Hand-over after the visit to the protein lab group

They run mini protein gels in our vertical tank and want to blot in the same tank. They need a drop-in wet-transfer module: the electrodes and two gel cassettes, one gel each. We expect 3,000 a year. Factory cost should stay under 110 dollars.

**Gels.** 100 x 80 mm, 0.75 to 1.5 mm thick, with a 0.15 mm membrane and two 0.35 mm papers. Nowhere may contact pressure fall below 1 kPa. Transfer must be even.

**Tank, already tooled.**
- The well is 145 x 66 mm, and its floor is 105 mm below the seats.
- Each end has three seats: one 10 mm wide on the centreline, and one 7 mm wide 26 mm to either side. They reach 158 mm overall.
- Buffer stands from 2 mm below the seats to 6 mm above, and must circulate from underneath.
- The lid has two 4.0 mm sockets, 19 mm deep, mouths 30 mm above the seats. They are 130 mm apart lengthwise, both 12.5 mm to the same side of the centreline.

**Electrical.** 100 V usual, 200 V at most, up to 400 mA and 40 W, one hour to overnight. We want at least 18 V/cm at 100 V, and under 3 ohms from plug to electrode end. IEC 61010-1 applies to the whole set.

**Handling.**
- Cassettes open flat in a tray, with no loose closing parts.
- The closure works at 5 to 15 N and survives a 50 N tug.
- The lid takes 10 to 30 N to push on or pull off.
- A plug survives 30 N sideways at its tip.
- Loaded, the module weighs under 450 g.

**Environment.** Salty buffer with up to 20% alcohol, 4 to 60 °C, detergent washing. No autoclave.

We're a laboratory plastics firm. We mould, machine, bond and assemble in-house, and buy sheet metal, castings, springs, turned parts, rubber, foam, cable, plating and electronics from regular suppliers.

The designer's answer:

Sizes are in mm. Heights run from the frame's feet, and the tank seats meet the frame at about 97.

**1. Turn the brief into limits**
- 18 V/cm at 100 V allows at most 100 / 18 = 5.56 cm between electrodes.
- The lowest buffer is at 95, so the gel's top must lie below that.
- The highest buffer is at 103, so bare brass must stay well above it.
- The largest mechanical loads are 30 N across a plug tip and 50 N on the closure.

**2. Put both gels between one pair of electrodes**
- The well is too short for two gels end to end, so they stand face to face, 21 apart.
- A separate electrode pair for each gel, with the same 13.75 from wire to gel, would need 27.5 of width per cell. Two cells and three 4 mm walls make 67, against a 66 well, with twice the electrode metal.
- With one pair, the wires lie 48.5 apart and give 100 / 4.85 = 20.6 V/cm.

**3. Build the frame from two L-shaped halves**
- Each half is a broad wall plus one end wall. The second half is the first turned half round, with its plug cup at the other end of the flange.
- One mould with change inserts therefore makes both. Four flat walls would need two moulds and four joints. A box moulded in one shot could not have a red and a black side.
- The material is polycarbonate (PC), because it bonds with solvent and stands 60 °C. Polypropylene does not solvent bond.
- Two 3.8 pegs per half enter 4.0 holes and locate the bond.
- The end walls are cored from outside into ribs, which saves mass and avoids thick sections.
- The bottom is open, and each broad wall has a 94 x 12 arch for circulation.

**4. Lace a platinum wire as each electrode**
- Stainless steel would corrode as an anode. A platinised plate gives a more even field but costs more.
- A 0.3 wire makes four runs of 93, spaced 21, through eight dished points. The gel is 13.75 away, so the spacing is 1.5 times that distance. Three runs over the same height would make it 2.3 times.
- Resistance is 1.06e-7 x 0.555 / 7.07e-8 = 0.83 ohm.
- A 0.2 wire would also pass on resistance, but annealed it breaks at about 4 N against 9 N, and it is laced by hand.
- FEP sleeves cover the wire's runs outside the wall, except for 0.6 at each hole and the knot at its end.

**5. Keep the plug's root dry**
- The wire's loop is clamped between two washers under the plug's hexagon. The plug screws into an M3 insert in a blind well, so buffer cannot reach it from below.
- An epoxy dome covers hexagon, washers, loop and the lead sleeve's end. Bare brass starts at 113.5, over 10 above the highest buffer.
- Both plugs lie 12.5 to the same side, so a lid turned round does not connect.

**6. Separate the plug's strength from its spring**
- The pin is turned brass. Six bowed leaves of beryllium copper press on the socket.
- 30 N at the tip gives 30 x 30.3 / 5.8 = 156 MPa at the dome, and 30 x 15.4 / 3.2 = 144 MPa in the 3.2 waist. That is about half of the brass's yield.
- Free leaves measure 4.5 over the bow and are pressed in 0.25 a side by the 4.0 socket.

**7. Let the foam do the pressing**
- Two 3 mm open-cell pads hold the stack in a 5.2 gap. With a 1 mm gel the stack is 1.85, so each pad is squeezed to (5.2 - 1.85) / 2 = 1.68, or 44%, if the plates stay flat.
- The plates are estimated to bow about 0.5 each, which leaves about 27% at mid-gel. The foam gives a third at about 3 kPa, so that is roughly 2 kPa.
- Over 110 x 90 this is about 20 N, or more, as the edges are pressed harder. The pads' centre is 49 above the hinge and the latch bears 100 above it, so the latch takes about 10 N.

**8. Make one perforated plate serve four times**
- Each plate is 114 x 103 x 3, with 48 holes of 10.5 covering 101.5 x 80.5. About half of the gel area is open.
- Nine upright ribs, 2.5 high, stand between and beside the hole columns and stiffen the span from hinge to latch.
- One foot carries a tongue and the other a fork, so two equal plates mesh face to face. The clear and black plates share one mould.
- The hinge axis lies midway between the plates at their feet, so the cassette opens to 180 degrees.

**9. Close with a captive sliding latch**
- A separate clip can be lost. An acetal channel instead slides 52 on a rivet in the clear plate, then swings up.
- When shut, its roof lies on both sides of the rivet and cannot swing.
- A 0.25 pip rests in a dent of the black plate. To leave, it must squeeze the pads, which raises the latch's 10 N to about 11. With a 20° flank and friction of 0.25 (14°) that takes 11 x (0.25 + tan 34°) = 10.2 N, then about 5.5 N running.
- With the latch slid open, the pip lies 37 from the rivet and the finger 66, so swinging takes 10.2 x 37 / 66 = 5.7 N. A pip 26 from the rivet with 15° flanks would let go at 8.9 x 26 / 66 = 3.5 N, under the 5 N minimum.
- In the frame, the end wall stops the latch within 10 of its 52 travel.

**10. Guide the cassettes without jamming**
- The slots narrow from 14 at the top to about 12.3 at the seats, against plates 11.2 over their faces. Flat plates have about 0.55 a side.
- Seats at 45 degrees match the plates' cut corners. The gel's top is at 93.5.

**Making**
- Halves: injection moulded, 6,000 a year. Dishes, end pockets and slots point three ways, so the mould needs slides.
- Plates: injection moulded, 12,000 a year, with drafted holes and knuckles. Cut sheet would need ribs and hinges added.
- Latch and latch pin: moulded acetal. The pip is low enough to strip off the core.
- Hinge pins: cut acetal rod, heat-staked.
- Plug pins: turned from hexagon bar, gold plated. Cages: stamped, rolled and gold plated.
- Pads: steel-rule die. Sleeves: cut FEP tube. Domes: poured.
- Bought: platinum wire, M3 x 6 inserts, M3 brass washers.

**Assembly**
1. Heat-set the inserts. Close each cage into its pin's waist.
2. Lace each wire from its knotted tail, adding sleeves.
3. Lay the loop between the washers, screw down the plug, and pour the dome.
4. Bond the halves on their pegs.
5. Set the latch on the clear plate and stake its pin.
6. Mesh the plates, leaning the black one in to pass the pip. Fit and stake the hinge pins so that they still turn.
7. Lay in the pads, latch, lower into the frame, and test continuity.

**Check against the brief**
- Two gels of 100 x 80: met in area, as the holes cover 101.5 x 80.5. Guide clearance with a 1.5 gel is to be tested.
- Tank fit: met. 155 over the lugs in 158, 143.4 between them in 145, 60 over the lead sleeves in 66, 97 hung depth in 105.
- Gel under buffer: met, by 1.5 at the lowest level, if the gel is laid centrally over the holes.
- Circulation: open bottom and arches provided; flow to be tested.
- Lid sockets: met. The plugs enter about 16.7 of 19.
- Field: met, 20.6 V/cm. Resistance: 0.83 ohm in the wire; clamp and contacts to be tested.
- 200 V, 400 mA and 40 W overnight: insulation and heating to be tested. 40 W warms the well's litre of buffer by about 34 °C an hour, less losses, so a long run is likely to pass 60 °C. It needs cooling, not in the model yet, or a power limit, to be asked of the buyer.
- Pressure of 1 kPa: estimated near 2 at mid-gel with a 1 mm gel, to be tested. Thinner gels and the unbacked foam over the 10.5 holes get less, to be worked out; smaller holes or firmer pads may be needed. The edges are pressed harder than the middle.
- Even transfer: to be tested. The wires span 93 x 63 behind a 100 x 80 gel, so corners are the risk and their field is to be worked out.
- Opens flat, no loose closing parts: met, as it opens to 180 degrees. In the tray the latch pin's head stands 1.15 beyond the ribs, so the clear plate lies slightly tilted.
- Closure force: not shown over the gel range. With a 1 mm gel and mid-gel pressure throughout, sliding takes 10.2 N at its peak and 5.5 N running, and swinging 5.7 N at its peak. The load from harder edges and each gel thickness must be worked out, and the pip's flank set to keep 5 to 15 N. Both are to be tested with the thinnest and thickest gels. The outer dent leaves a rim of about 2 to the plate's side, so the rim is to be tested too.
- 50 N tug: missed at 60 °C by the sum. The latch pin sees about 47 MPa against 65 at room temperature, but only about 45 hot. Its 2.6 shank must be thicker, then tested at 60 °C.
- Lid force: about 15 N sliding for both plugs, to be tested.
- 30 N on a plug: the shank stays at half of yield. The 2.3 thread relief below it would alone see 30 x 34.5 / 1.19 = 870 MPa, so it relies on the dome's support. The dome's stress is to be worked out, and the whole root is to be tested.
- Mass: about 370 g by estimate, plus 67 to 86 g of buffer in the squeezed pads, depending on the plates' bow. That makes 437 to 456 against 450, so it isn't shown. To be weighed wet, and the walls thinned if it is over.
- Alcohol, heat and washing: to be tested, by soaking loaded PC parts.
- IEC 61010-1: to be tested with tank and lid. Lifting the lid breaks the circuit.
- Cost: not costed, so 110 dollars isn't shown. Shared moulds and wire electrodes serve it. The 1.6 g of platinum is to be priced first.

Still open:
- Only colour tells the user which way round a cassette goes. Whether it needs a key is to be asked of the lab group.
- The thickest gel bows the plates until little guide clearance remains, an estimated 0.15. Deeper ribs or wider slots must restore it.
- Cage leaves work near the strip's yield and may set slightly at first use. A lower bow or thinner strip is to be worked out.
- The latch channel's inside corners are sharp. They need a radius.
- Epoxy encloses the FEP lead sleeve but does not bond to it. The sleeve's end must be etched to seal.

design.py (build123d, millimetres) builds the pieces and their assembly, and ends with product, the parts list, where each made piece names the folder of its shop programs. Its other words: bodies: what moves as one, the first standing still; joins: how the copies of a body hold; joints: a tree, each at 0 in the pose drawn; flexible: thin and springy; stops: copies that meet at the end of a range; followers: pushed along until they touch; order: each copy with the way it comes from, and how far; show: about six seconds of the product at work; set: formed after fitting; prop: only held or worked on; part_of: the larger machine; yearly: how many are made in a year; spec: the ratings, loads, sizes and flows of such a product.

FILE: design.py
"""Mini tank electroblotting module: two electrode halves and two latching gel cassettes."""
from math import radians, tan

from build123d import *


DRAFT, LONG_DRAFT, SHUT_DRAFT = 1, 0.5, 3

# Frame: each half is a broad wall toward -y and an end wall toward +x
END_X, FACE_Y, HEIGHT, WALL = 65, 28.5, 108, 4
INNER_Y = FACE_Y - WALL
EDGE_R, CORNER_R, JOINT_GAP = 0.8, 1.5, 0.2
NOTCH_W, NOTCH_DEPTH, NOTCH_R = 93, 12.5, 6
ARCH_W, ARCH_H, ARCH_R = 94, 12, 5
DISH_X, DISH_PITCH, DISH_D, DISH_DEPTH, CHANNEL_W = 46.5, 21, 11, 1.5, 3.5
DISH_Z = [DISH_PITCH * row for row in (4, 3, 2, 1)]
LINKS = [(-DISH_X, DISH_Z[0]), (DISH_X, DISH_Z[1]), (-DISH_X, DISH_Z[2])]  # upper dish of each outside stitch
THREAD_HOLE = 1
SPRUE_AT, SPRUE_D, MARK_D, MARK_DEPTH = (33, 53.5), 5, 10.5, 0.3
PEG_X, PEG_Z, PEG_D, PEG_L, PEG_HOLE = 59, (16, 93), 3.8, 3.4, 4
GUIDE_X, SLOT_X, SLOT_Y, SLOT_W = 54.5, 58.3, 10.5, 14
RIB_Y, RIB_T, RIM = (-18, -10, -2.5, 2.5, 13), 2.2, 2.5
POCKET_DEPTH, DEEP_POCKET, SLOT_WALL, SEAT_WALL, CORNER_POCKET = 4.3, 8, 1.6, 2.5, (3.6, 5)
FLANGE_X, FLANGE_Z, FLANGE_H, FLANGE_WALL = 71.7, 97, 10, 2.2
FLANGE_TOP = FLANGE_Z + FLANGE_H
LUG_X, LUG_W, MID_LUG_W, MID_POCKET_W = 77.5, 5.3, 9.2, 5.4
BEAD_W, BEAD_H, BEAD_L = 1.4, 1.8, 53
LUG_RECESS, BLEND_R = (8.5, 8), 0.5
PLUG_Y, BOSS_D, BOSS_H, BLANK_D = 12.5, 13, 3, 12.5
CUP_D, WELL_DEPTH, WELL_BLOCK = 10, 7.5, 8.5  # the blind well that shuts the plug's tail in
LEAD_NOTCH = 1.4  # open to the cup's rim
FLANGE_RIB, RIB_PITCH, RIB_REACH = 1.5, 8.8, 4.3

# Plug: 4 mm banana, for sockets 19 deep
PLUG_D, PLUG_H, HEAD_D, HEAD_L, HEAD_R = 3.9, 32, 3.7, 2, 1.2
WAIST_D, WAIST_L = 3.2, 13.4
TAIL_D, TAIL_PITCH, TAIL_L, RELIEF_D, RELIEF_L, TAIL_CHAMFER = 3, 0.5, 7, 2.3, 1.3, 0.4  # M3
BASE_AF, BASE_H = 6, 2.5
INSERT_D, INSERT_L = 4, 6  # heat-set insert M3
WASHER_D, WASHER_BORE, WASHER_T = 7, 3.2, 0.5  # ISO 7089 M3
LEAVES, LEAF_W, LEAF_L, STRIP_T, CAGE_L, CAGE_D, KNEE_R, SEAM = 6, 1, 10, 0.2, 13, 4.5, 4, 0.2
DOME_H = 2.6

# Electrode
WIRE_D, WIRE_R, LOOP_R, LOOP_ANGLE, KNOT_D = 0.3, 0.5, 2, 300, 1
WIRE_Z = HEIGHT + WASHER_T + WIRE_D / 2
PLUG_Z = HEIGHT + 2 * WASHER_T + WIRE_D + BASE_H
SLEEVE_D, SLEEVE_R, END_SLEEVE_L, SLEEVE_SETBACK = 1.3, 2, 3.5, 0.6
SLEEVE_BORE, SLEEVE_POTTED = 0.5, 2.2
LEAD_X = END_X - 1.2
STITCH_Y = FACE_Y - DISH_DEPTH + SLEEVE_D / 2

# Cassette: z = 0 at its feet, y = 0 midway between the plates, and the hinge's axis where these meet
PLATE_W, PLATE_H, PLATE_T, PLATE_R, PLATE_CUT = 114, 103, 3, 1, 10
GAP, CASSETTE_Z = 5.2, 4.5
OUTER = GAP / 2 + PLATE_T
RELIEF_W, RELIEF_H, RELIEF_R = 52, 6, 3
COLUMNS, ROWS, COLUMN_PITCH, ROW_PITCH, HOLE_D, FIRST_ROW = 8, 6, 13, 14, 10.5, 14
STIFFENER_T, STIFFENER_H, STIFFENER_Z, STIFFENER_RAMP = 1.8, 2.5, (7, 83), 15
HINGE_X, KNUCKLE_R, KNUCKLE_WEB, TONGUE_W, FORK_W, KNUCKLE_PLAY, KNUCKLE_DRAFT = 36.5, 2.4, 4, 7, 4.5, 0.25, 2
FORK_PITCH = TONGUE_W + FORK_W + 2 * KNUCKLE_PLAY
KNUCKLES = [(-HINGE_X, TONGUE_W), (HINGE_X - FORK_PITCH / 2, FORK_W), (HINGE_X + FORK_PITCH / 2, FORK_W)]  # place and width at the axis
HINGE_PIN_D, HINGE_HOLE, HINGE_HEAD_D, HINGE_HEAD_H = 2.4, 2.6, 3.8, 1
HINGE_GRIP = FORK_PITCH + FORK_W + KNUCKLE_PLAY + HINGE_HEAD_D * tan(radians(KNUCKLE_DRAFT))
PIN_X, PIN_Z = -16, PLATE_H - 7
SHOULDER_D, SHOULDER_HOLE, SHOULDER_DEPTH, SHANK_D, SHANK_HOLE, SINK_D, SINK_DEPTH = 3.2, 3.3, 0.8, 2.6, 2.7, 5.2, 1.4
STAKE_D, STAKE_H, STAKE_R = 4.8, 1.3, 0.7
LATCH_X, ROOF_L, LATCH_L, LATCH_H, LATCH_T, TAIL_R = -49, 75.5, 94, 16, 1.6, 2
STROKE, LATCH_SLOT, ROOF_GAP, REAR_RAKE = 52, 3.5, 0.3, 30
PIN_HEAD_D, PIN_HEAD_H, DIMPLE_D, DIMPLE_DEPTH, HEAD_GAP = 9, 1.8, 3, 0.8, 0.25
PIN_SEAT = OUTER + LATCH_T + HEAD_GAP
LEAD_IN_W, LEAD_IN_H = 0.6, 1.8
CHEEK_Y = OUTER  # the pads press the plates against the cheeks
DETENT_X, DETENT_Z, PIP_D, PIP_H, PIP_FLANK, DENT_D, DENT_DEPTH = -1, PLATE_H - 3, 3.2, 0.25, 20, 3.6, 0.3
PIP_RAMP = PIP_H / tan(radians(PIP_FLANK))
PAD_W, PAD_H, PAD_T, PAD_R = 110, 90, 3, 8
GEL_W, GEL_H, GEL_T, MEMBRANE_T, PAPER_T = 100, 80, 1, 0.15, 0.35  # a mini gel, 0.75 to 1.5 thick
STACK_T, STACK_Z = GEL_T + MEMBRANE_T + 2 * PAPER_T, FIRST_ROW + (ROWS - 1) * ROW_PITCH / 2


def slope(degrees_):
    return tan(radians(degrees_))


def make_half(plug_y):
    front, top, end = Plane.XZ.offset(FACE_Y), Plane.XY.offset(HEIGHT), Plane.YZ.offset(END_X)
    with BuildPart() as half:
        # End wall, with two cassette slots that narrow down to sloping seats
        with BuildSketch(Plane.XZ):
            Polygon((GUIDE_X - HEIGHT * slope(LONG_DRAFT), 0), (END_X, 0), (END_X, HEIGHT), (GUIDE_X, HEIGHT), align=None)
        extrude(amount=INNER_Y, both=True)
        split(bisect_by=Plane((0, -INNER_Y, 0), z_dir=(0, -slope(LONG_DRAFT), 1)))
        with BuildPart(mode=Mode.SUBTRACT):
            with BuildSketch(top), Locations((SLOT_X, -SLOT_Y), (SLOT_X, SLOT_Y)):
                Rectangle(SLOT_W, SLOT_W, align=(Align.MAX, Align.CENTER))
            extrude(amount=-HEIGHT, taper=LONG_DRAFT)
            split(bisect_by=Plane((PLATE_W / 2 - PLATE_CUT, 0, CASSETTE_Z), z_dir=(-1, 0, 1)))
        fillet([e for e in half.edges() if e.center().X < GUIDE_X and HEIGHT * 0.7 < e.length < HEIGHT * 0.9], BLEND_R)

        # Broad wall, with finger notch and feet
        with BuildPart() as wall:
            with BuildSketch(Plane.XZ.offset(INNER_Y)) as outline:
                with Locations((END_X, 0)):
                    Rectangle(2 * END_X - JOINT_GAP, HEIGHT, align=(Align.MAX, Align.MIN))
                with Locations((0, HEIGHT)):
                    RectangleRounded(NOTCH_W, 2 * NOTCH_DEPTH, NOTCH_R, mode=Mode.SUBTRACT)
                RectangleRounded(ARCH_W, 2 * ARCH_H, ARCH_R, mode=Mode.SUBTRACT)
                fillet(outline.vertices().group_by(Axis.Y)[-1].sort_by(Axis.X)[:-1], CORNER_R)
            extrude(amount=WALL, taper=DRAFT)
            fillet(wall.faces().sort_by(Axis.Y)[0].edges().sort_by(Axis.X)[:-1], EDGE_R)

        # Flange with three lugs
        with BuildPart() as flange:
            lean = (LUG_X - FLANGE_X) * slope(2 * DRAFT)
            with BuildSketch(Plane.XY.offset(FLANGE_Z - 1)):
                Polygon((END_X - 1, 0), (LUG_X, 0), (LUG_X, MID_LUG_W / 2 - lean), (FLANGE_X, MID_LUG_W / 2), (FLANGE_X, FACE_Y - LUG_W),
                        (LUG_X, FACE_Y - LUG_W + lean), (LUG_X, FACE_Y), (END_X - 1, FACE_Y), align=None)
                mirror(about=Plane.XZ)
            extrude(amount=FLANGE_H + 1)
            split(bisect_by=Plane((END_X, 0, FLANGE_Z), z_dir=(-slope(DRAFT), 0, 1)))
            fillet(flange.edges().group_by(Axis.Z)[-1].sort_by(Axis.X)[1:], BLEND_R)

        # Blank seat for the other half's plug, bead that guards the lead, and plug cup
        for level, keep in ((HEIGHT, Keep.BOTTOM), (FLANGE_TOP, Keep.TOP)):
            with BuildPart(mode=Mode.SUBTRACT), Locations((END_X, -plug_y, level)):
                Cylinder(BLANK_D / 2, 2 * MARK_DEPTH)
                split(bisect_by=end, keep=keep)
        with BuildPart() as bead:
            with Locations((END_X, 0, FLANGE_TOP - MARK_DEPTH)):
                Box(BEAD_W, BEAD_L, BEAD_H + MARK_DEPTH, align=(Align.MIN, Align.CENTER, Align.MIN))
            fillet(bead.edges().group_by(Axis.Z)[-1], BLEND_R)
        with BuildSketch(top.offset(BOSS_H)), Locations((END_X, plug_y)):
            Circle(BOSS_D / 2)
        extrude(amount=FLANGE_TOP - HEIGHT - BOSS_H, taper=-LONG_DRAFT)
        with BuildSketch(top), Locations((END_X, plug_y)):
            add(cup_outline())
        extrude(amount=BOSS_H, mode=Mode.SUBTRACT)
        with Locations((END_X, plug_y, HEIGHT)):
            Hole(INSERT_D / 2, WELL_DEPTH)

        # Ribs: pockets core out the end wall, deeper behind the guides and under the seats
        ribs = [RIM - FACE_Y - RIB_T / 2, *RIB_Y, INNER_Y - RIM + RIB_T / 2]
        with BuildSketch(end) as pockets:
            for a, b in zip(ribs, ribs[1:]):
                with Locations(((a + b) / 2, RIM)):
                    Rectangle(b - a - RIB_T, FLANGE_Z - RIM - 0.5, align=(Align.CENTER, Align.MIN))
        extrude(amount=-POCKET_DEPTH, taper=DRAFT, mode=Mode.SUBTRACT)
        with BuildSketch(end):
            add(pockets.sketch_local)
            with Locations([(y, CASSETTE_Z + PLATE_CUT - SEAT_WALL) for y in (-SLOT_Y, SLOT_Y)]):
                Rectangle(SLOT_W + 2 * SLOT_WALL, HEIGHT, align=(Align.CENTER, Align.MIN), mode=Mode.SUBTRACT)
        extrude(amount=-DEEP_POCKET, taper=DRAFT, mode=Mode.SUBTRACT)

        # Hollow flange and middle lug, with a block round the plug's well and two ribs under the blank seat
        with BuildSketch(Plane.YZ.offset(LUG_X)), Locations((0, FLANGE_Z + FLANGE_H / 2)):
            Rectangle(MID_POCKET_W, FLANGE_H - 2 * FLANGE_WALL)
        extrude(amount=END_X - DEEP_POCKET - LUG_X, taper=LONG_DRAFT, mode=Mode.SUBTRACT)
        for side in (-1, 1):
            with BuildPart(mode=Mode.SUBTRACT):
                with BuildSketch(Plane.YZ.offset(FLANGE_X)), Locations((side * (FACE_Y - LUG_W + MID_LUG_W / 2) / 2, FLANGE_Z + FLANGE_H / 2)):
                    Rectangle(FACE_Y - LUG_W - MID_LUG_W / 2, FLANGE_H - 2 * FLANGE_WALL)
                extrude(amount=END_X - RIB_REACH - FLANGE_X, taper=LONG_DRAFT)
                with BuildSketch(end.offset(RIB_REACH)), Locations((side * PLUG_Y, FLANGE_Z + FLANGE_H / 2)):
                    if side * PLUG_Y == plug_y:
                        Rectangle(WELL_BLOCK, FLANGE_H)
                    else:
                        with GridLocations(RIB_PITCH, 0, 2, 1):
                            Rectangle(FLANGE_RIB, FLANGE_H)
                extrude(amount=-2 * RIB_REACH, taper=-LONG_DRAFT, mode=Mode.SUBTRACT)
            with BuildSketch(end), Locations((side * (SLOT_Y + SLOT_W / 2 + SLOT_WALL + CORNER_POCKET[0] / 2), FLANGE_Z + FLANGE_H / 2)):
                Rectangle(*CORNER_POCKET)
            extrude(amount=-DEEP_POCKET, taper=DRAFT, mode=Mode.SUBTRACT)

        # Rebate and pegs for the other half
        with BuildSketch(Plane.XZ.offset(-INNER_Y)), Locations((END_X, FLANGE_Z)):
            Rectangle(WALL, 2 * (HEIGHT - FLANGE_Z + BEAD_H), align=(Align.MAX, Align.CENTER))
        extrude(amount=-WALL, taper=-DRAFT, mode=Mode.SUBTRACT)
        with BuildSketch(Plane.XZ.offset(-FACE_Y)), Locations((END_X + 1, FLANGE_Z + FLANGE_H / 2)):
            Rectangle(*LUG_RECESS, align=(Align.MIN, Align.CENTER))
        extrude(amount=MARK_DEPTH, mode=Mode.SUBTRACT)
        with BuildSketch(Plane.XZ.offset(-INNER_Y)), Locations([(PEG_X, z) for z in PEG_Z]):
            Circle(PEG_D / 2)
        extrude(amount=-PEG_L, taper=DRAFT)
        chamfer(half.edges().filter_by(GeomType.CIRCLE).filter_by_position(Axis.Y, INNER_Y + PEG_L - 0.01, INNER_Y + PEG_L + 0.01), 0.4)
        with BuildSketch(Plane.XZ.offset(INNER_Y)), Locations([(-PEG_X, z) for z in PEG_Z]):
            Circle(PEG_HOLE / 2)
        extrude(amount=WALL, taper=-DRAFT, mode=Mode.SUBTRACT)

        # Threading dishes, their channels and holes, and the sprue's mark
        dishes = [(x, z) for x in (-DISH_X, DISH_X) for z in DISH_Z]
        with BuildSketch(front):
            with Locations(dishes):
                Circle(DISH_D / 2)
            with Locations(LINKS):
                Rectangle(CHANNEL_W, DISH_PITCH, align=(Align.CENTER, Align.MAX))
        extrude(amount=-DISH_DEPTH, mode=Mode.SUBTRACT)
        fillet(half.edges(Select.LAST).group_by(Axis.Y)[-1], BLEND_R)
        with Locations(front), Locations(dishes):
            Hole(THREAD_HOLE / 2, WALL)
        with BuildSketch(front), Locations(SPRUE_AT):
            Circle(MARK_D / 2)
            Circle(SPRUE_D / 2, mode=Mode.SUBTRACT)
        extrude(amount=-MARK_DEPTH, mode=Mode.SUBTRACT)
    return half.part


def cup_outline():
    """The plug's cup, with the notch by which the lead leaves it."""
    with BuildSketch(mode=Mode.PRIVATE) as cup:
        with Locations((LEAD_X - END_X, 0)):
            Rectangle(LEAD_NOTCH, BOSS_D / 2 + 0.2, align=(Align.CENTER, Align.MAX))
        Circle(CUP_D / 2)
    return cup.sketch


def make_red_half():
    return make_half(PLUG_Y)


def make_black_half():
    return make_half(-PLUG_Y)


def make_plug_pin():
    """The shank rises from z = 0, on a hexagon base by which it is tightened."""
    r, neck, tip = PLUG_D / 2, PLUG_H - HEAD_L, -BASE_H - TAIL_L
    with BuildPart() as pin:
        with BuildSketch(Plane.XZ) as profile:
            Polygon((0, tip), (TAIL_D / 2 - TAIL_CHAMFER, tip), (TAIL_D / 2, tip + TAIL_CHAMFER), (TAIL_D / 2, -BASE_H - RELIEF_L), (RELIEF_D / 2, -BASE_H - RELIEF_L),
                    (RELIEF_D / 2, 0), (r, 0), (r, neck - WAIST_L), (WAIST_D / 2, neck - WAIST_L), (WAIST_D / 2, neck),
                    (HEAD_D / 2, neck), (HEAD_D / 2, PLUG_H), (0, PLUG_H), align=None)
            fillet(profile.vertices().group_by(Axis.Y)[-1].sort_by(Axis.X)[-1], HEAD_R)
        revolve(axis=Axis.Z)
        with BuildSketch():
            RegularPolygon(BASE_AF / 2, 6, major_radius=False)
        extrude(amount=-BASE_H)
    return pin.part


def make_contact_cage():
    """A lantern spring: bowed leaves between two split bands, which lie in the pin's waist, in the shelter of its head."""
    band, r = (CAGE_L - LEAF_L) / 2, (WAIST_D + STRIP_T) / 2
    with BuildPart() as cage:
        with BuildSketch(Plane.XZ):
            with BuildLine() as middle:
                Line((r, 0), (r, band))
                ThreePointArc((r, band), ((CAGE_D - STRIP_T) / 2, CAGE_L / 2), (r, CAGE_L - band))
                Line((r, CAGE_L - band), (r, CAGE_L))
                fillet(middle.vertices().sort_by(Axis.Y)[1:3], KNEE_R)
            trace(line_width=STRIP_T)
        revolve(axis=Axis.Z)
        add(cage_slots(), mode=Mode.SUBTRACT)
    return cage.part


def cage_slots():
    """The room between the cage's leaves, and its seam."""
    with BuildPart(mode=Mode.PRIVATE) as slots:
        with BuildSketch(Plane.XY.offset((CAGE_L - LEAF_L) / 2)):
            Circle(CAGE_D)
            with PolarLocations(0, LEAVES, start_angle=180 / LEAVES):
                Rectangle(CAGE_D, LEAF_W, align=(Align.MIN, Align.CENTER), mode=Mode.SUBTRACT)
        extrude(amount=LEAF_L)
        Box(CAGE_D, SEAM, CAGE_L, align=(Align.MIN, Align.CENTER, Align.MIN))
    return slots.part


def make_insert():
    with BuildPart() as insert:
        Cylinder(INSERT_D / 2, INSERT_L, align=(Align.CENTER, Align.CENTER, Align.MAX))
        Hole(TAIL_D / 2)
    return insert.part


def make_washer():
    with BuildPart() as washer:
        Cylinder(WASHER_D / 2, WASHER_T, align=(Align.CENTER, Align.CENTER, Align.MIN))
        Hole(WASHER_BORE / 2)
    return washer.part


def lead_corners(plug_y):
    """The sleeved lead: out of the cup, along the bead, over the edge and across the face to the top dish."""
    y = -FACE_Y - SLEEVE_D / 2 - 0.2
    return [Vector(LEAD_X, plug_y - BOSS_D / 2 + SLEEVE_POTTED, WIRE_Z), Vector(LEAD_X, y, WIRE_Z), Vector(DISH_X, y, DISH_Z[0])]


def rounded_path(corners, radii):
    """Straights through the corners, joined by bends of these radii."""
    edges, start = [], corners[0]
    for before, at, after, r in zip(corners, corners[1:], corners[2:], radii):
        come, go = (at - before).normalized(), (after - at).normalized()
        back = r * slope(come.get_angle(go) / 2)
        edges += [Edge.make_line(start, at - come * back), Edge.make_tangent_arc(at - come * back, come, start := at + go * back)]
    return edges + [Edge.make_line(start, corners[-1])]


def electrode_path(plug_y):
    """From the knotted tail, through four bare runs inside the wall and the lead sleeve, to a clockwise loop round the plug's tail."""
    cup, edge, dish = lead_corners(plug_y)
    inside, loop = -INNER_Y + WIRE_D / 2 + 0.1, Vector(END_X - LOOP_R, plug_y, WIRE_Z)
    corners = [loop, loop - (0, 1.5, 0), cup + (0, 0.5, 0), edge, dish]
    for row, z in enumerate(DISH_Z):
        x = DISH_X * (-1) ** row
        corners += [Vector(x, inside, z), Vector(-x, inside, z), Vector(-x, -STITCH_Y, z), Vector(-x, -STITCH_Y, z - DISH_PITCH)]
    corners[-1] = corners[-2] - (0, 0, SLEEVE_SETBACK + END_SLEEVE_L + KNOT_D / 2)
    corners.reverse()
    path = rounded_path(corners, [SLEEVE_R if c == edge else WIRE_R for c in corners[1:-1]])
    return [*path, Edge.make_tangent_arc(loop, (0, 1, 0), loop + (LOOP_R, 0, 0) + Vector(-LOOP_R, 0, 0).rotate(Axis.Z, -LOOP_ANGLE))]


def swept(edges, d, bore=0):
    with BuildPart(mode=Mode.PRIVATE) as part:
        with BuildSketch(Plane(edges[0] @ 0, z_dir=edges[0] % 0)):
            Circle(d / 2)
            if bore:
                Circle(bore / 2, mode=Mode.SUBTRACT)
        sweep(path=Wire(edges))
    return part.part


def make_electrode(plug_y):
    path = electrode_path(plug_y)
    with BuildPart() as wire:
        add(swept(path, WIRE_D))
        with Locations(path[0] @ 0):
            Sphere(KNOT_D / 2)  # a knot, which cannot pass the end sleeve
    return wire.part


def make_anode_wire():
    return make_electrode(PLUG_Y)


def make_cathode_wire():
    return make_electrode(-PLUG_Y)


def lead_path(plug_y):
    cup, edge, dish = lead_corners(plug_y)
    return rounded_path([cup, edge, dish + (edge - dish).normalized() * SLEEVE_SETBACK], [SLEEVE_R])


def make_anode_sleeve():
    return swept(lead_path(PLUG_Y), SLEEVE_D, SLEEVE_BORE)


def make_cathode_sleeve():
    return swept(lead_path(-PLUG_Y), SLEEVE_D, SLEEVE_BORE)


def make_link_sleeve():
    return swept([Edge.make_line((0, 0, 0), (0, 0, 2 * SLEEVE_SETBACK - DISH_PITCH))], SLEEVE_D, SLEEVE_BORE)


def make_end_sleeve():
    return swept([Edge.make_line((0, 0, 0), (0, 0, -END_SLEEVE_L))], SLEEVE_D, SLEEVE_BORE)


def make_seal_dome():
    with BuildPart() as dome:
        with BuildSketch():
            add(cup_outline())
            Circle(BOSS_D / 2, mode=Mode.INTERSECT)
        extrude(amount=BOSS_H)
        with BuildSketch(Plane.XZ), Locations((0, BOSS_H)):
            Ellipse(BOSS_D / 2, DOME_H)
            Rectangle(BOSS_D, BOSS_D, align=Align.MIN, mode=Mode.INTERSECT)
        revolve(axis=Axis.Z)
        # It is poured round pin, washers, wire and sleeve, and locks the pin's base against turning
        with BuildSketch(Plane.XY.offset(PLUG_Z - HEIGHT)):
            RegularPolygon(BASE_AF / 2 + 0.03, 6, major_radius=False)
        extrude(amount=-BASE_H, mode=Mode.SUBTRACT)
        Cylinder(WASHER_D / 2 + 0.03, 2 * (PLUG_Z - BASE_H - HEIGHT), mode=Mode.SUBTRACT)
        Hole(PLUG_D / 2 + 0.03)
        with Locations((-END_X, -PLUG_Y, -HEIGHT)):
            add(swept(electrode_path(PLUG_Y)[-6:-2], WIRE_D + 0.06), mode=Mode.SUBTRACT)
            add(swept(lead_path(PLUG_Y)[:1], SLEEVE_D + 0.06), mode=Mode.SUBTRACT)
    return dome.part


def make_plate():
    """Lies with its outer face on z = 0. Clear and black plates come from one mould: face to face, each one's tongue lies in the other's fork."""
    w, (low, high) = PLATE_W / 2, STIFFENER_Z
    with BuildPart() as plate:
        with BuildSketch(Plane.XY.offset(PLATE_T)) as outline:
            Polygon((PLATE_CUT - w, 0), (w - PLATE_CUT, 0), (w, PLATE_CUT), (w, PLATE_H), (-w, PLATE_H), (-w, PLATE_CUT), align=None)
            RectangleRounded(RELIEF_W, 2 * RELIEF_H, RELIEF_R, mode=Mode.SUBTRACT)
            fillet([v for v in outline.vertices() if v.Y < 0.1 or abs(v.X) > w - 0.1], PLATE_R)
        extrude(amount=-PLATE_T, taper=DRAFT)
        with Locations((0, FIRST_ROW)), GridLocations(COLUMN_PITCH, ROW_PITCH, COLUMNS, ROWS, align=(Align.CENTER, Align.MIN)):
            Cone(HOLE_D / 2, HOLE_D / 2 - PLATE_T * slope(DRAFT), PLATE_T, align=(Align.CENTER, Align.CENTER, Align.MIN), mode=Mode.SUBTRACT)
        with Locations((-PIN_X, PIN_Z, PLATE_T)):
            CounterBoreHole(SHANK_HOLE / 2, SINK_D / 2, SINK_DEPTH)
        with Locations((-PIN_X, PIN_Z)):
            Cylinder(SHOULDER_HOLE / 2, 2 * SHOULDER_DEPTH, mode=Mode.SUBTRACT)

        # A dent takes the latch's pip at each end of the stroke
        with Locations((DETENT_X, DETENT_Z), (DETENT_X - STROKE, DETENT_Z)):
            Cone(DENT_D / 2, DENT_D / 2 - DENT_DEPTH / slope(PIP_FLANK), DENT_DEPTH, align=(Align.CENTER, Align.CENTER, Align.MIN), mode=Mode.SUBTRACT)

        # Upright ribs beside the holes keep the plate flat against the pads
        with BuildPart():
            with BuildSketch(), Locations((0, low)), GridLocations(COLUMN_PITCH, 0, COLUMNS + 1, 1):
                Rectangle(STIFFENER_T, high - low, align=(Align.CENTER, Align.MIN))
            extrude(amount=-STIFFENER_H, taper=DRAFT)
            with BuildSketch(Plane.YZ):
                Polygon((low, 0), (low + STIFFENER_RAMP, -STIFFENER_H), (high - STIFFENER_RAMP, -STIFFENER_H), (high, 0), align=None)
            extrude(amount=w, both=True, mode=Mode.INTERSECT)

        # Knuckles: a tongue on one foot and a fork on the other
        with BuildPart():
            for x, width in KNUCKLES:
                add(knuckle_block(x, width))
            with BuildSketch(Plane.YZ):
                with Locations((0, OUTER)):
                    Circle(KNUCKLE_R)
                Polygon((0, PLATE_T), (KNUCKLE_WEB, PLATE_T), Vector(0, OUTER) + Vector(KNUCKLE_R, 0).rotate(Axis.Z, 30), (0, OUTER), align=None)
                with Locations((0, OUTER)):
                    Circle(HINGE_HOLE / 2, mode=Mode.SUBTRACT)
            extrude(amount=w, both=True, mode=Mode.INTERSECT)
    return plate.part


def knuckle_block(x, width):
    """The drafted flanks of a knuckle that is this wide at the hinge's axis."""
    with BuildPart(mode=Mode.PRIVATE) as block:
        with BuildSketch(Plane.XY.offset(PLATE_T)), Locations((x, 0)):
            Rectangle(width + GAP * slope(KNUCKLE_DRAFT), 2 * KNUCKLE_WEB)
        extrude(amount=GAP, taper=KNUCKLE_DRAFT)
    return block.part


def make_hinge_pin():
    """A length of rod along z, heat-staked outside both lugs of the fork and free to turn in all three knuckles."""
    with BuildPart() as pin:
        with Locations((0, 0, HINGE_GRIP / 2)):
            Cylinder(HINGE_HEAD_D / 2, HINGE_HEAD_H, align=(Align.CENTER, Align.CENTER, Align.MIN))
        fillet(pin.edges().sort_by(Axis.Z)[-1], STAKE_R)
        mirror(about=Plane.XY)
        Cylinder(HINGE_PIN_D / 2, HINGE_GRIP)
    return pin.part


def make_latch():
    """A channel over both plates; its front cheek runs on as a slotted tail, and its rear cheek is raked back. The roof's underside is z = 0."""
    w, drop = CHEEK_Y, LATCH_H - LATCH_T
    lean, rake = drop * slope(LONG_DRAFT), drop * slope(SHUT_DRAFT)
    with BuildPart() as latch:
        with BuildSketch(Plane.YZ) as channel:
            Polygon((0, 0), (w, 0), (w + (drop - LEAD_IN_H) * slope(LONG_DRAFT), LEAD_IN_H - drop), (w + lean + LEAD_IN_W, -drop),
                    (w + LATCH_T + lean / 2, -drop), (w + LATCH_T - lean, LATCH_T), (0, LATCH_T), align=None)
            mirror(about=Plane.YZ)
            fillet(channel.vertices().group_by(Axis.Y)[-1], LATCH_T - 0.3)
        extrude(amount=LATCH_L)
        with BuildSketch(Plane.XZ) as side:
            Polygon((0, -drop), (LATCH_L, -drop), (LATCH_L - rake, 0), (ROOF_L, 0), (ROOF_L, LATCH_T), (rake, LATCH_T), (rake, 0), align=None)
            fillet(side.vertices().sort_by(Axis.X)[-2], TAIL_R)
        extrude(amount=2 * w, both=True, mode=Mode.INTERSECT)
        with BuildSketch(Plane.XZ):
            Polygon((ROOF_L - drop * slope(REAR_RAKE), -drop), (LATCH_L, -drop), (LATCH_L, 0), (ROOF_L, 0), align=None)
        extrude(amount=-2 * w, mode=Mode.SUBTRACT)
        with BuildSketch(Plane.XZ), Locations((PIN_X - LATCH_X + STROKE / 2, PIN_Z - PLATE_H - ROOF_GAP)):
            SlotCenterToCenter(STROKE + SHOULDER_D - LATCH_SLOT, LATCH_SLOT)
        extrude(amount=2 * w, mode=Mode.SUBTRACT)

        # A pip inside the rear cheek: to leave its dent, it must draw the plates together against the pads
        with Locations(Plane.XZ.offset(-w)), Locations((DETENT_X - LATCH_X, DETENT_Z - PLATE_H - ROOF_GAP)):
            Cone(PIP_D / 2 + PIP_RAMP, PIP_D / 2 - PIP_RAMP, 2 * PIP_H)
    return latch.part


def make_latch_pin():
    """A shoulder rivet: the latch runs on the shoulder, which is let into the plate, and the shank is heat-staked into the plate's sink."""
    sink = PIN_SEAT - GAP / 2 - SINK_DEPTH
    with BuildPart() as pin:
        Cylinder(PIN_HEAD_D / 2, PIN_HEAD_H, align=(Align.CENTER, Align.CENTER, Align.MAX))
        fillet(pin.edges().sort_by(Axis.Z)[0], PIN_HEAD_H - 0.7)
        with Locations((0, 0, -PIN_HEAD_H)):
            Cylinder(DIMPLE_D / 2, 2 * DIMPLE_DEPTH, mode=Mode.SUBTRACT)
        for d, height in ((SHOULDER_D, PIN_SEAT - OUTER + SHOULDER_DEPTH), (SHANK_D, sink)):
            Cylinder(d / 2, height, align=(Align.CENTER, Align.CENTER, Align.MIN))
        with Locations((0, 0, sink)):
            Cylinder(STAKE_D / 2, STAKE_H, align=(Align.CENTER, Align.CENTER, Align.MIN))
        fillet(pin.edges().sort_by(Axis.Z)[-1], STAKE_R)
    return pin.part


def make_pad():
    with BuildPart() as pad:
        with BuildSketch():
            RectangleRounded(PAD_W, PAD_H, PAD_R)
        extrude(amount=PAD_T)
    return pad.part


def make_gel_stack():
    with BuildPart() as stack:
        Box(GEL_W, STACK_T, GEL_H)
    return stack.part


if __name__ == "__main__":
    red, black = Location(), Rot(0, 0, 180)
    plugs = [red * Pos(END_X, PLUG_Y), black * Pos(END_X, -PLUG_Y)]
    cassettes = [Pos(0, y, CASSETTE_Z) for y in (-SLOT_Y, SLOT_Y)]
    pin, cage, insert, washer, dome = make_plug_pin(), make_contact_cage(), make_insert(), make_washer(), make_seal_dome()
    link, tail = make_link_sleeve(), make_end_sleeve()
    plate, latch, latch_pin, hinge_pin, pad, gel = make_plate(), make_latch(), make_latch_pin(), make_hinge_pin(), make_pad(), make_gel_stack()
    stitch = Pos(0, -STITCH_Y, -SLEEVE_SETBACK)
    assembly = Compound(children=[
        red * make_red_half(),  # Red half-1
        black * make_black_half(),  # Black half-1
        *[p * Pos(0, 0, PLUG_Z) * pin for p in plugs],  # Plug pin
        *[p * Pos(0, 0, PLUG_Z + PLUG_H - HEAD_L - (WAIST_L + CAGE_L) / 2) * cage for p in plugs],  # Contact cage
        *[p * Pos(0, 0, HEIGHT) * insert for p in plugs],  # Insert
        *[p * Pos(0, 0, z) * washer for p in plugs for z in (HEIGHT, WIRE_Z + WIRE_D / 2)],  # Washer
        *[p * Pos(0, 0, HEIGHT) * dome for p in plugs],  # Seal dome
        red * make_anode_wire(),  # Anode wire-1
        black * make_cathode_wire(),  # Cathode wire-1
        red * make_anode_sleeve(),  # Anode sleeve-1
        black * make_cathode_sleeve(),  # Cathode sleeve-1
        *[half * Pos(x, 0, z) * stitch * link for half in (red, black) for x, z in LINKS],  # Link sleeve
        *[half * Pos(DISH_X, 0, DISH_Z[-1]) * stitch * tail for half in (red, black)],  # End sleeve
        *[c * Pos(0, -OUTER, 0) * Rot(90, 180, 0) * plate for c in cassettes],  # Clear plate
        *[c * Pos(0, OUTER, 0) * Rot(90, 0, 0) * plate for c in cassettes],  # Black plate
        *[c * Pos(x, 0, 0) * Rot(0, 90, 0) * hinge_pin for c in cassettes for x in (-HINGE_X, HINGE_X)],  # Hinge pin
        *[c * Pos(LATCH_X, 0, PLATE_H + ROOF_GAP) * latch for c in cassettes],  # Latch
        *[c * Pos(PIN_X, -PIN_SEAT, PIN_Z) * Rot(-90, 0, 90) * latch_pin for c in cassettes],  # Latch pin
        *[c * Pos(0, side * ((GAP + STACK_T) / 4 - PAD_T / 2), STACK_Z) * Rot(-90 * side, 0, 0) * pad for c in cassettes for side in (-1, 1)],  # Pad
        *[c * Pos(0, 0, STACK_Z) * gel for c in cassettes],  # Gel stack
    ])

RED, BLACK, NATURAL = "#c81e32 plastic", "#23282c plastic", "#dde3e4 plastic"
PLATINUM = {"material": "platinum", "finish": "chrome", "flexible": True}
LIFT, SWING, OPEN, GIVE = 210, 104, 180, 0.2
SLOTS = {1: -SLOT_Y, 2: SLOT_Y}
LATCH_GRIP, PLATE_GRIP = [-30, -SLOT_Y, CASSETTE_Z + PLATE_H - 4], [52, -SLOT_Y - OUTER, CASSETTE_Z + PLATE_H - 4]
RUBS, SQUEEZE = [["Latch-1", "Black plate-1"], ["Latch-1", "Clear plate-1"], ["Pad-1", "Gel stack-1"]], [["Pad-1", "Gel stack-1"]]
SLIDE_FORCE = [[0, 5], [0.3, 9.5], [0.9, 10.2], [1.1, 5.5], [STROKE - 1.1, 5.5], [STROKE - 0.9, 1.6], [STROKE - 0.3, 1.5], [STROKE, 5]]  # from dent to dent


def act(name, joint, start, end, grip, at, hold, by, curve):
    return {"act": name, "joint": joint, "from": start, "to": end, "grip": grip, "at": at, "hold": hold, "by": by, "curve": curve, "source": "worked"}


def cassette_joints(n, y):
    free = {f"lift {n}": LIFT, f"latch {n}.slide": STROKE, f"latch {n}.turn": 90}
    return [
        {"name": f"lift {n}", "type": "slide", "on": "frame", "moves": f"cassette {n}", "at": [0, y, CASSETTE_Z], "axis": [0, 0, 1], "range": [0, LIFT], "comes_out": True},
        # Both plates turn on the hinge pins: the black one as the pads give to the latch's pip, the clear one to open
        {"name": f"squeeze {n}", "type": "hinge", "on": f"cassette {n}", "moves": f"pins {n}", "at": [HINGE_X, y, CASSETTE_Z], "axis": [1, 0, 0], "range": [-GIVE, 0]},
        {"name": f"open {n}", "type": "hinge", "on": f"pins {n}", "moves": f"cover {n}", "at": [HINGE_X, y, CASSETTE_Z], "axis": [1, 0, 0], "range": [0, OPEN],
         "after": free, "holds_by": [f"Latch-{n}", f"Black plate-{n}"]},
        # The latch turns about its pin, where this axis lies once it is slid out; until then its roof stops it
        {"name": f"latch {n}", "type": "turn-slide", "on": f"cover {n}", "moves": f"latch {n}", "at": [PIN_X + STROKE, y - OUTER, CASSETTE_Z + PIN_Z], "axis": [-1, 0, 0], "about": [0, 1, 0],
         "range": {"slide": [0, STROKE], "turn": [0, SWING]}, "after": {f"lift {n}": LIFT, f"latch {n}.slide": STROKE}, "holds_by": [f"Latch-{n}", f"Black plate-{n}"]},
    ]


def cassette_steps(n):
    return [
        {"put": [f"Clear plate-{n}"]},
        {"put": [f"Latch-{n}"], "from": [0, 0, 1], "travel": 25},
        {"put": [f"Latch pin-{n}"], "from": [0, -1, 0], "travel": 15},
        {"put": [f"Black plate-{n}"], "from": [0, 0, -1], "travel": 110, "turn": {"at": [0, SLOTS[n], CASSETTE_Z], "axis": [1, 0, 0], "angle": GIVE}},  # leans in to pass the pip
        {"put": [f"Hinge pin-{2 * n - 1}"], "from": [-1, 0, 0], "travel": 35},
        {"put": [f"Hinge pin-{2 * n}"], "from": [1, 0, 0], "travel": 35},
        # The user lays pads and gel into the cassette while it is open
        *[{"put": [layer], "from": [1, 0, 0], "travel": 120} for layer in (f"Gel stack-{n}", f"Pad-{2 * n}", f"Pad-{2 * n - 1}")],
    ]


def half_steps(n, colour, pole):
    sleeves = [f"{pole} sleeve-1", *[f"Link sleeve-{3 * n - k}" for k in (2, 1, 0)], f"End sleeve-{n}"]
    return [
        {"put": [f"{colour} half-1"]},
        {"put": [f"Insert-{n}"], "from": [0, 0, 1], "travel": 15},
        {"put": [f"Washer-{2 * n - 1}"], "from": [0, 0, 1], "travel": 10},
        {"put": sleeves, "in_place": "threaded"},
        {"put": [f"{pole} wire-1"], "in_place": "threaded"},  # laced by hand from its knot, through a sleeve at each outside pass
        {"put": [f"Washer-{2 * n}"], "from": [0, 0, 1], "travel": 10},
        {"group": f"plug {n}", "steps": [{"put": [f"Plug pin-{n}"]}, {"put": [f"Contact cage-{n}"], "from": [0, 0, 1], "travel": 20}]},
        {"put": [f"@plug {n}"], "from": [0, 0, 1], "travel": 15},  # clamps the wire's loop between the washers, which stand still
        {"put": [f"Seal dome-{n}"], "in_place": "poured"},
    ]


product = {
    "name": "Mini tank electroblotting module",
    "yearly": 3000,
    "part_of": "vertical gel tank with lid and leads",
    "pieces": {
        "Red half": {"folder": "red_half", "material": "PC", "finish": RED},
        "Black half": {"folder": "black_half", "material": "PC", "finish": BLACK},
        "Plug pin": {"folder": "plug_pin", "material": "brass C360", "finish": "gold",
                     "threads": [{"male": True, "d": TAIL_D, "pitch": TAIL_PITCH, "from": [0, 0, -BASE_H - TAIL_L], "to": [0, 0, -BASE_H - RELIEF_L]}]},
        # Mill-hardened strip, C17200 TM06
        "Contact cage": {"folder": "contact_cage", "material": "beryllium copper", "finish": "gold", "flexible": True, "set": True},
        "Insert": {"bought": "INSERT M3x6"},
        "Washer": {"bought": "ISO7089 M3", "material": "brass", "finish": "nickel"},
        "Seal dome": {"folder": "seal_dome", "material": "cast epoxy", "finish": "#d9d5cf plastic"},
        "Anode wire": {"bought": "platinum wire 99.99%, annealed, 0.3 x 555", **PLATINUM},
        "Cathode wire": {"bought": "platinum wire 99.99%, annealed, 0.3 x 530", **PLATINUM},
        "Anode sleeve": {"folder": "anode_sleeve", "material": "FEP", "finish": NATURAL, "flexible": True},
        "Cathode sleeve": {"folder": "cathode_sleeve", "material": "FEP", "finish": NATURAL, "flexible": True},
        "Link sleeve": {"folder": "link_sleeve", "material": "FEP", "finish": NATURAL, "flexible": True},
        "End sleeve": {"folder": "end_sleeve", "material": "FEP", "finish": NATURAL, "flexible": True},
        "Clear plate": {"folder": "plate", "material": "PC", "finish": "clear"},
        "Black plate": {"folder": "plate", "material": "PC", "finish": BLACK},
        "Hinge pin": {"folder": "hinge_pin", "material": "acetal (POM)", "finish": NATURAL, "set": True},
        "Latch": {"folder": "latch", "material": "acetal (POM)", "finish": NATURAL},
        "Latch pin": {"folder": "latch_pin", "material": "acetal (POM)", "finish": NATURAL, "set": True},
        # Soft open-cell foam, which lets the buffer through and gives a third at about 3 kPa
        "Pad": {"folder": "pad", "material": "foam", "finish": "black foam"},
        "Gel stack": {"bought": "mini gel 100 x 80 with membrane and filter papers", "material": "card", "finish": "white paper", "grams": 12, "prop": True},
    },
    # Pads and gel lie loose in an open cassette, and here go with the nearer plate
    "bodies": {
        "frame": ["Red half-1", "Black half-1"],
        **{f"cassette {n}": [f"Black plate-{n}", f"Pad-{2 * n}", f"Gel stack-{n}"] for n in SLOTS},
        **{f"pins {n}": [f"Hinge pin-{2 * n - 1}", f"Hinge pin-{2 * n}"] for n in SLOTS},
        **{f"cover {n}": [f"Clear plate-{n}", f"Latch pin-{n}", f"Pad-{2 * n - 1}"] for n in SLOTS},
        **{f"latch {n}": [f"Latch-{n}"] for n in SLOTS},
    },
    # The halves are solvent bonded, the inserts are heat-set, and the domes hold by being cast in place
    "joins": [
        ["Red half-1", "Black half-1", "glue"],
        *[join for n, colour in ((1, "Red"), (2, "Black")) for join in (
            [f"Contact cage-{n}", f"Plug pin-{n}", "crimp"], [f"Insert-{n}", f"{colour} half-1", "press"],
            [f"Seal dome-{n}", f"{colour} half-1", "glue"], [f"Seal dome-{n}", f"Plug pin-{n}", "glue"])],
        *[[f"Latch pin-{n}", f"Clear plate-{n}", "stake"] for n in SLOTS],
    ],
    "joints": [joint for n, y in SLOTS.items() for joint in cassette_joints(n, y)],
    "followers": [{"joint": f"squeeze {n}", "between": [f"Latch-{n}", f"Black plate-{n}"], "toward": 1} for n in SLOTS],
    "stops": [stop for n in SLOTS for stop in (
        {"joint": f"lift {n}", "at": 0, "between": [f"Black plate-{n}", "Red half-1"]},
        {"joint": f"open {n}", "at": OPEN, "between": [f"Clear plate-{n}", f"Black plate-{n}"]},
        {"joint": f"latch {n}.turn", "at": 0, "between": [f"Latch-{n}", f"Clear plate-{n}"]},
        {"joint": f"latch {n}.turn", "at": SWING, "between": [f"Latch-{n}", f"Clear plate-{n}"]},
        {"joint": f"latch {n}.slide", "at": 0, "between": [f"Latch-{n}", f"Latch pin-{n}"]},
        {"joint": f"latch {n}.slide", "at": STROKE, "between": [f"Latch-{n}", f"Latch pin-{n}"]})],
    "order": [
        *half_steps(1, "Red", "Anode"),
        {"group": "cathode", "steps": half_steps(2, "Black", "Cathode")},
        {"put": ["@cathode"], "from": [0, 1, 0], "travel": 70},
        *[step for n in SLOTS for step in ({"group": f"cassette {n}", "steps": cassette_steps(n)}, {"put": [f"@cassette {n}"], "from": [0, 0, 1], "travel": 115})],
    ],
    "show": [
        {"move": {"lift 1": 115}, "seconds": 1},
        {"move": {"latch 1.slide": STROKE}, "seconds": 0.7},
        {"move": {"latch 1.turn": 95}, "seconds": 0.5},
        {"move": {"open 1": 80}, "seconds": 0.9},
        {"move": {"open 1": 0}, "seconds": 0.9},
        {"move": {"latch 1.turn": 0}, "seconds": 0.5},
        {"move": {"latch 1.slide": 0}, "seconds": 0.7},
        {"move": {"lift 1": 0}, "seconds": 1},
    ],
    "spec": {
        "size": [2 * LUG_X, None, PLUG_Z + PLUG_H],
        # The water is a buffer, with salts and up to 20% alcohol
        "volts": 200, "watts": 40, "use": "indoor, wet", "celsius": [4, 60], "range_c": [4, 60], "meets": ["water"],
        "mates": [["Contact cage-1", "4 mm plug"], ["Contact cage-2", "4 mm plug"]],
        "wetted": ["Red half-1", "Black half-1", "Anode wire-1", "Cathode wire-1", "Anode sleeve-1", "Cathode sleeve-1", "Link sleeve-1", "End sleeve-1",
                   "Clear plate-1", "Black plate-1", "Hinge pin-1", "Latch-1", "Latch pin-1", "Pad-1"],
        "acts": [
            act("lift cassette out", "lift 1", 0, 100, "Latch-1", LATCH_GRIP, "Red half-1", [["Black plate-1", "Red half-1"]], [[0, 1], [100, 0.9]]),
            act("slide latch open", "latch 1.slide", 0, STROKE, "Latch-1", LATCH_GRIP, "Black plate-1", RUBS, SLIDE_FORCE),
            act("swing latch up", "latch 1.turn", 0, SWING, "Latch-1", LATCH_GRIP, "Black plate-1", RUBS, [[0, 2], [0.5, 5.3], [1.4, 5.7], [1.7, 3.1], [6, 3.1], [6.5, 0.9], [7.5, 1.9], [30, 1], [SWING, 0.2]]),
            act("open cassette", "open 1", 0, OPEN, "Clear plate-1", PLATE_GRIP, "Black plate-1", SQUEEZE, [[0, -10], [1.5, 0], [OPEN, 0.3]]),
            act("close cassette on the stack", "open 1", OPEN, 0, "Clear plate-1", PLATE_GRIP, "Black plate-1", SQUEEZE, [[OPEN, 0], [1.5, 0.3], [0, 10]]),
            act("swing latch down", "latch 1.turn", SWING, 0, "Latch-1", LATCH_GRIP, "Black plate-1", RUBS, [[SWING, 0.2], [30, 1], [7.5, 1.9], [7, 5.3], [6.2, 5.7], [6, 3.1], [1.7, 3.1], [1.2, 0.9], [0, 2]]),
            act("slide latch shut", "latch 1.slide", STROKE, 0, "Latch-1", LATCH_GRIP, "Black plate-1", RUBS, [[round(STROKE - at, 1), force] for at, force in SLIDE_FORCE]),
            act("lower cassette in", "lift 1", 100, 0, "Latch-1", LATCH_GRIP, "Red half-1", [["Black plate-1", "Red half-1"]], [[100, -0.8], [0, -0.8]]),
            {"act": "lift", "mate": "gel tank", "from": 0, "to": 120, "grip": "Red half-1", "at": [LUG_X - 3, 0, FLANGE_Z + FLANGE_H / 2], "curve": [[0, 3.6], [120, 3.6]], "source": "worked"},
            {"act": "push the lid's socket on", "mate": "4 mm socket", "from": 0, "to": 15, "grip": "Plug pin-1", "at": [END_X, PLUG_Y, PLUG_Z + PLUG_H], "hold": "Red half-1",
             "by": ["Contact cage-1"], "curve": [[0, 0], [5, 0], [7.5, 9], [9, 7], [15, 7]], "source": "worked"},
            {"act": "pull the lid's socket off", "mate": "4 mm socket", "from": 15, "to": 0, "grip": "Plug pin-1", "at": [END_X, PLUG_Y, PLUG_Z + PLUG_H], "hold": "Red half-1",
             "by": ["Contact cage-1"], "curve": [[15, 8], [14, 7], [9, 7], [5, 0], [0, 0]], "source": "worked"},
        ],
    },
}
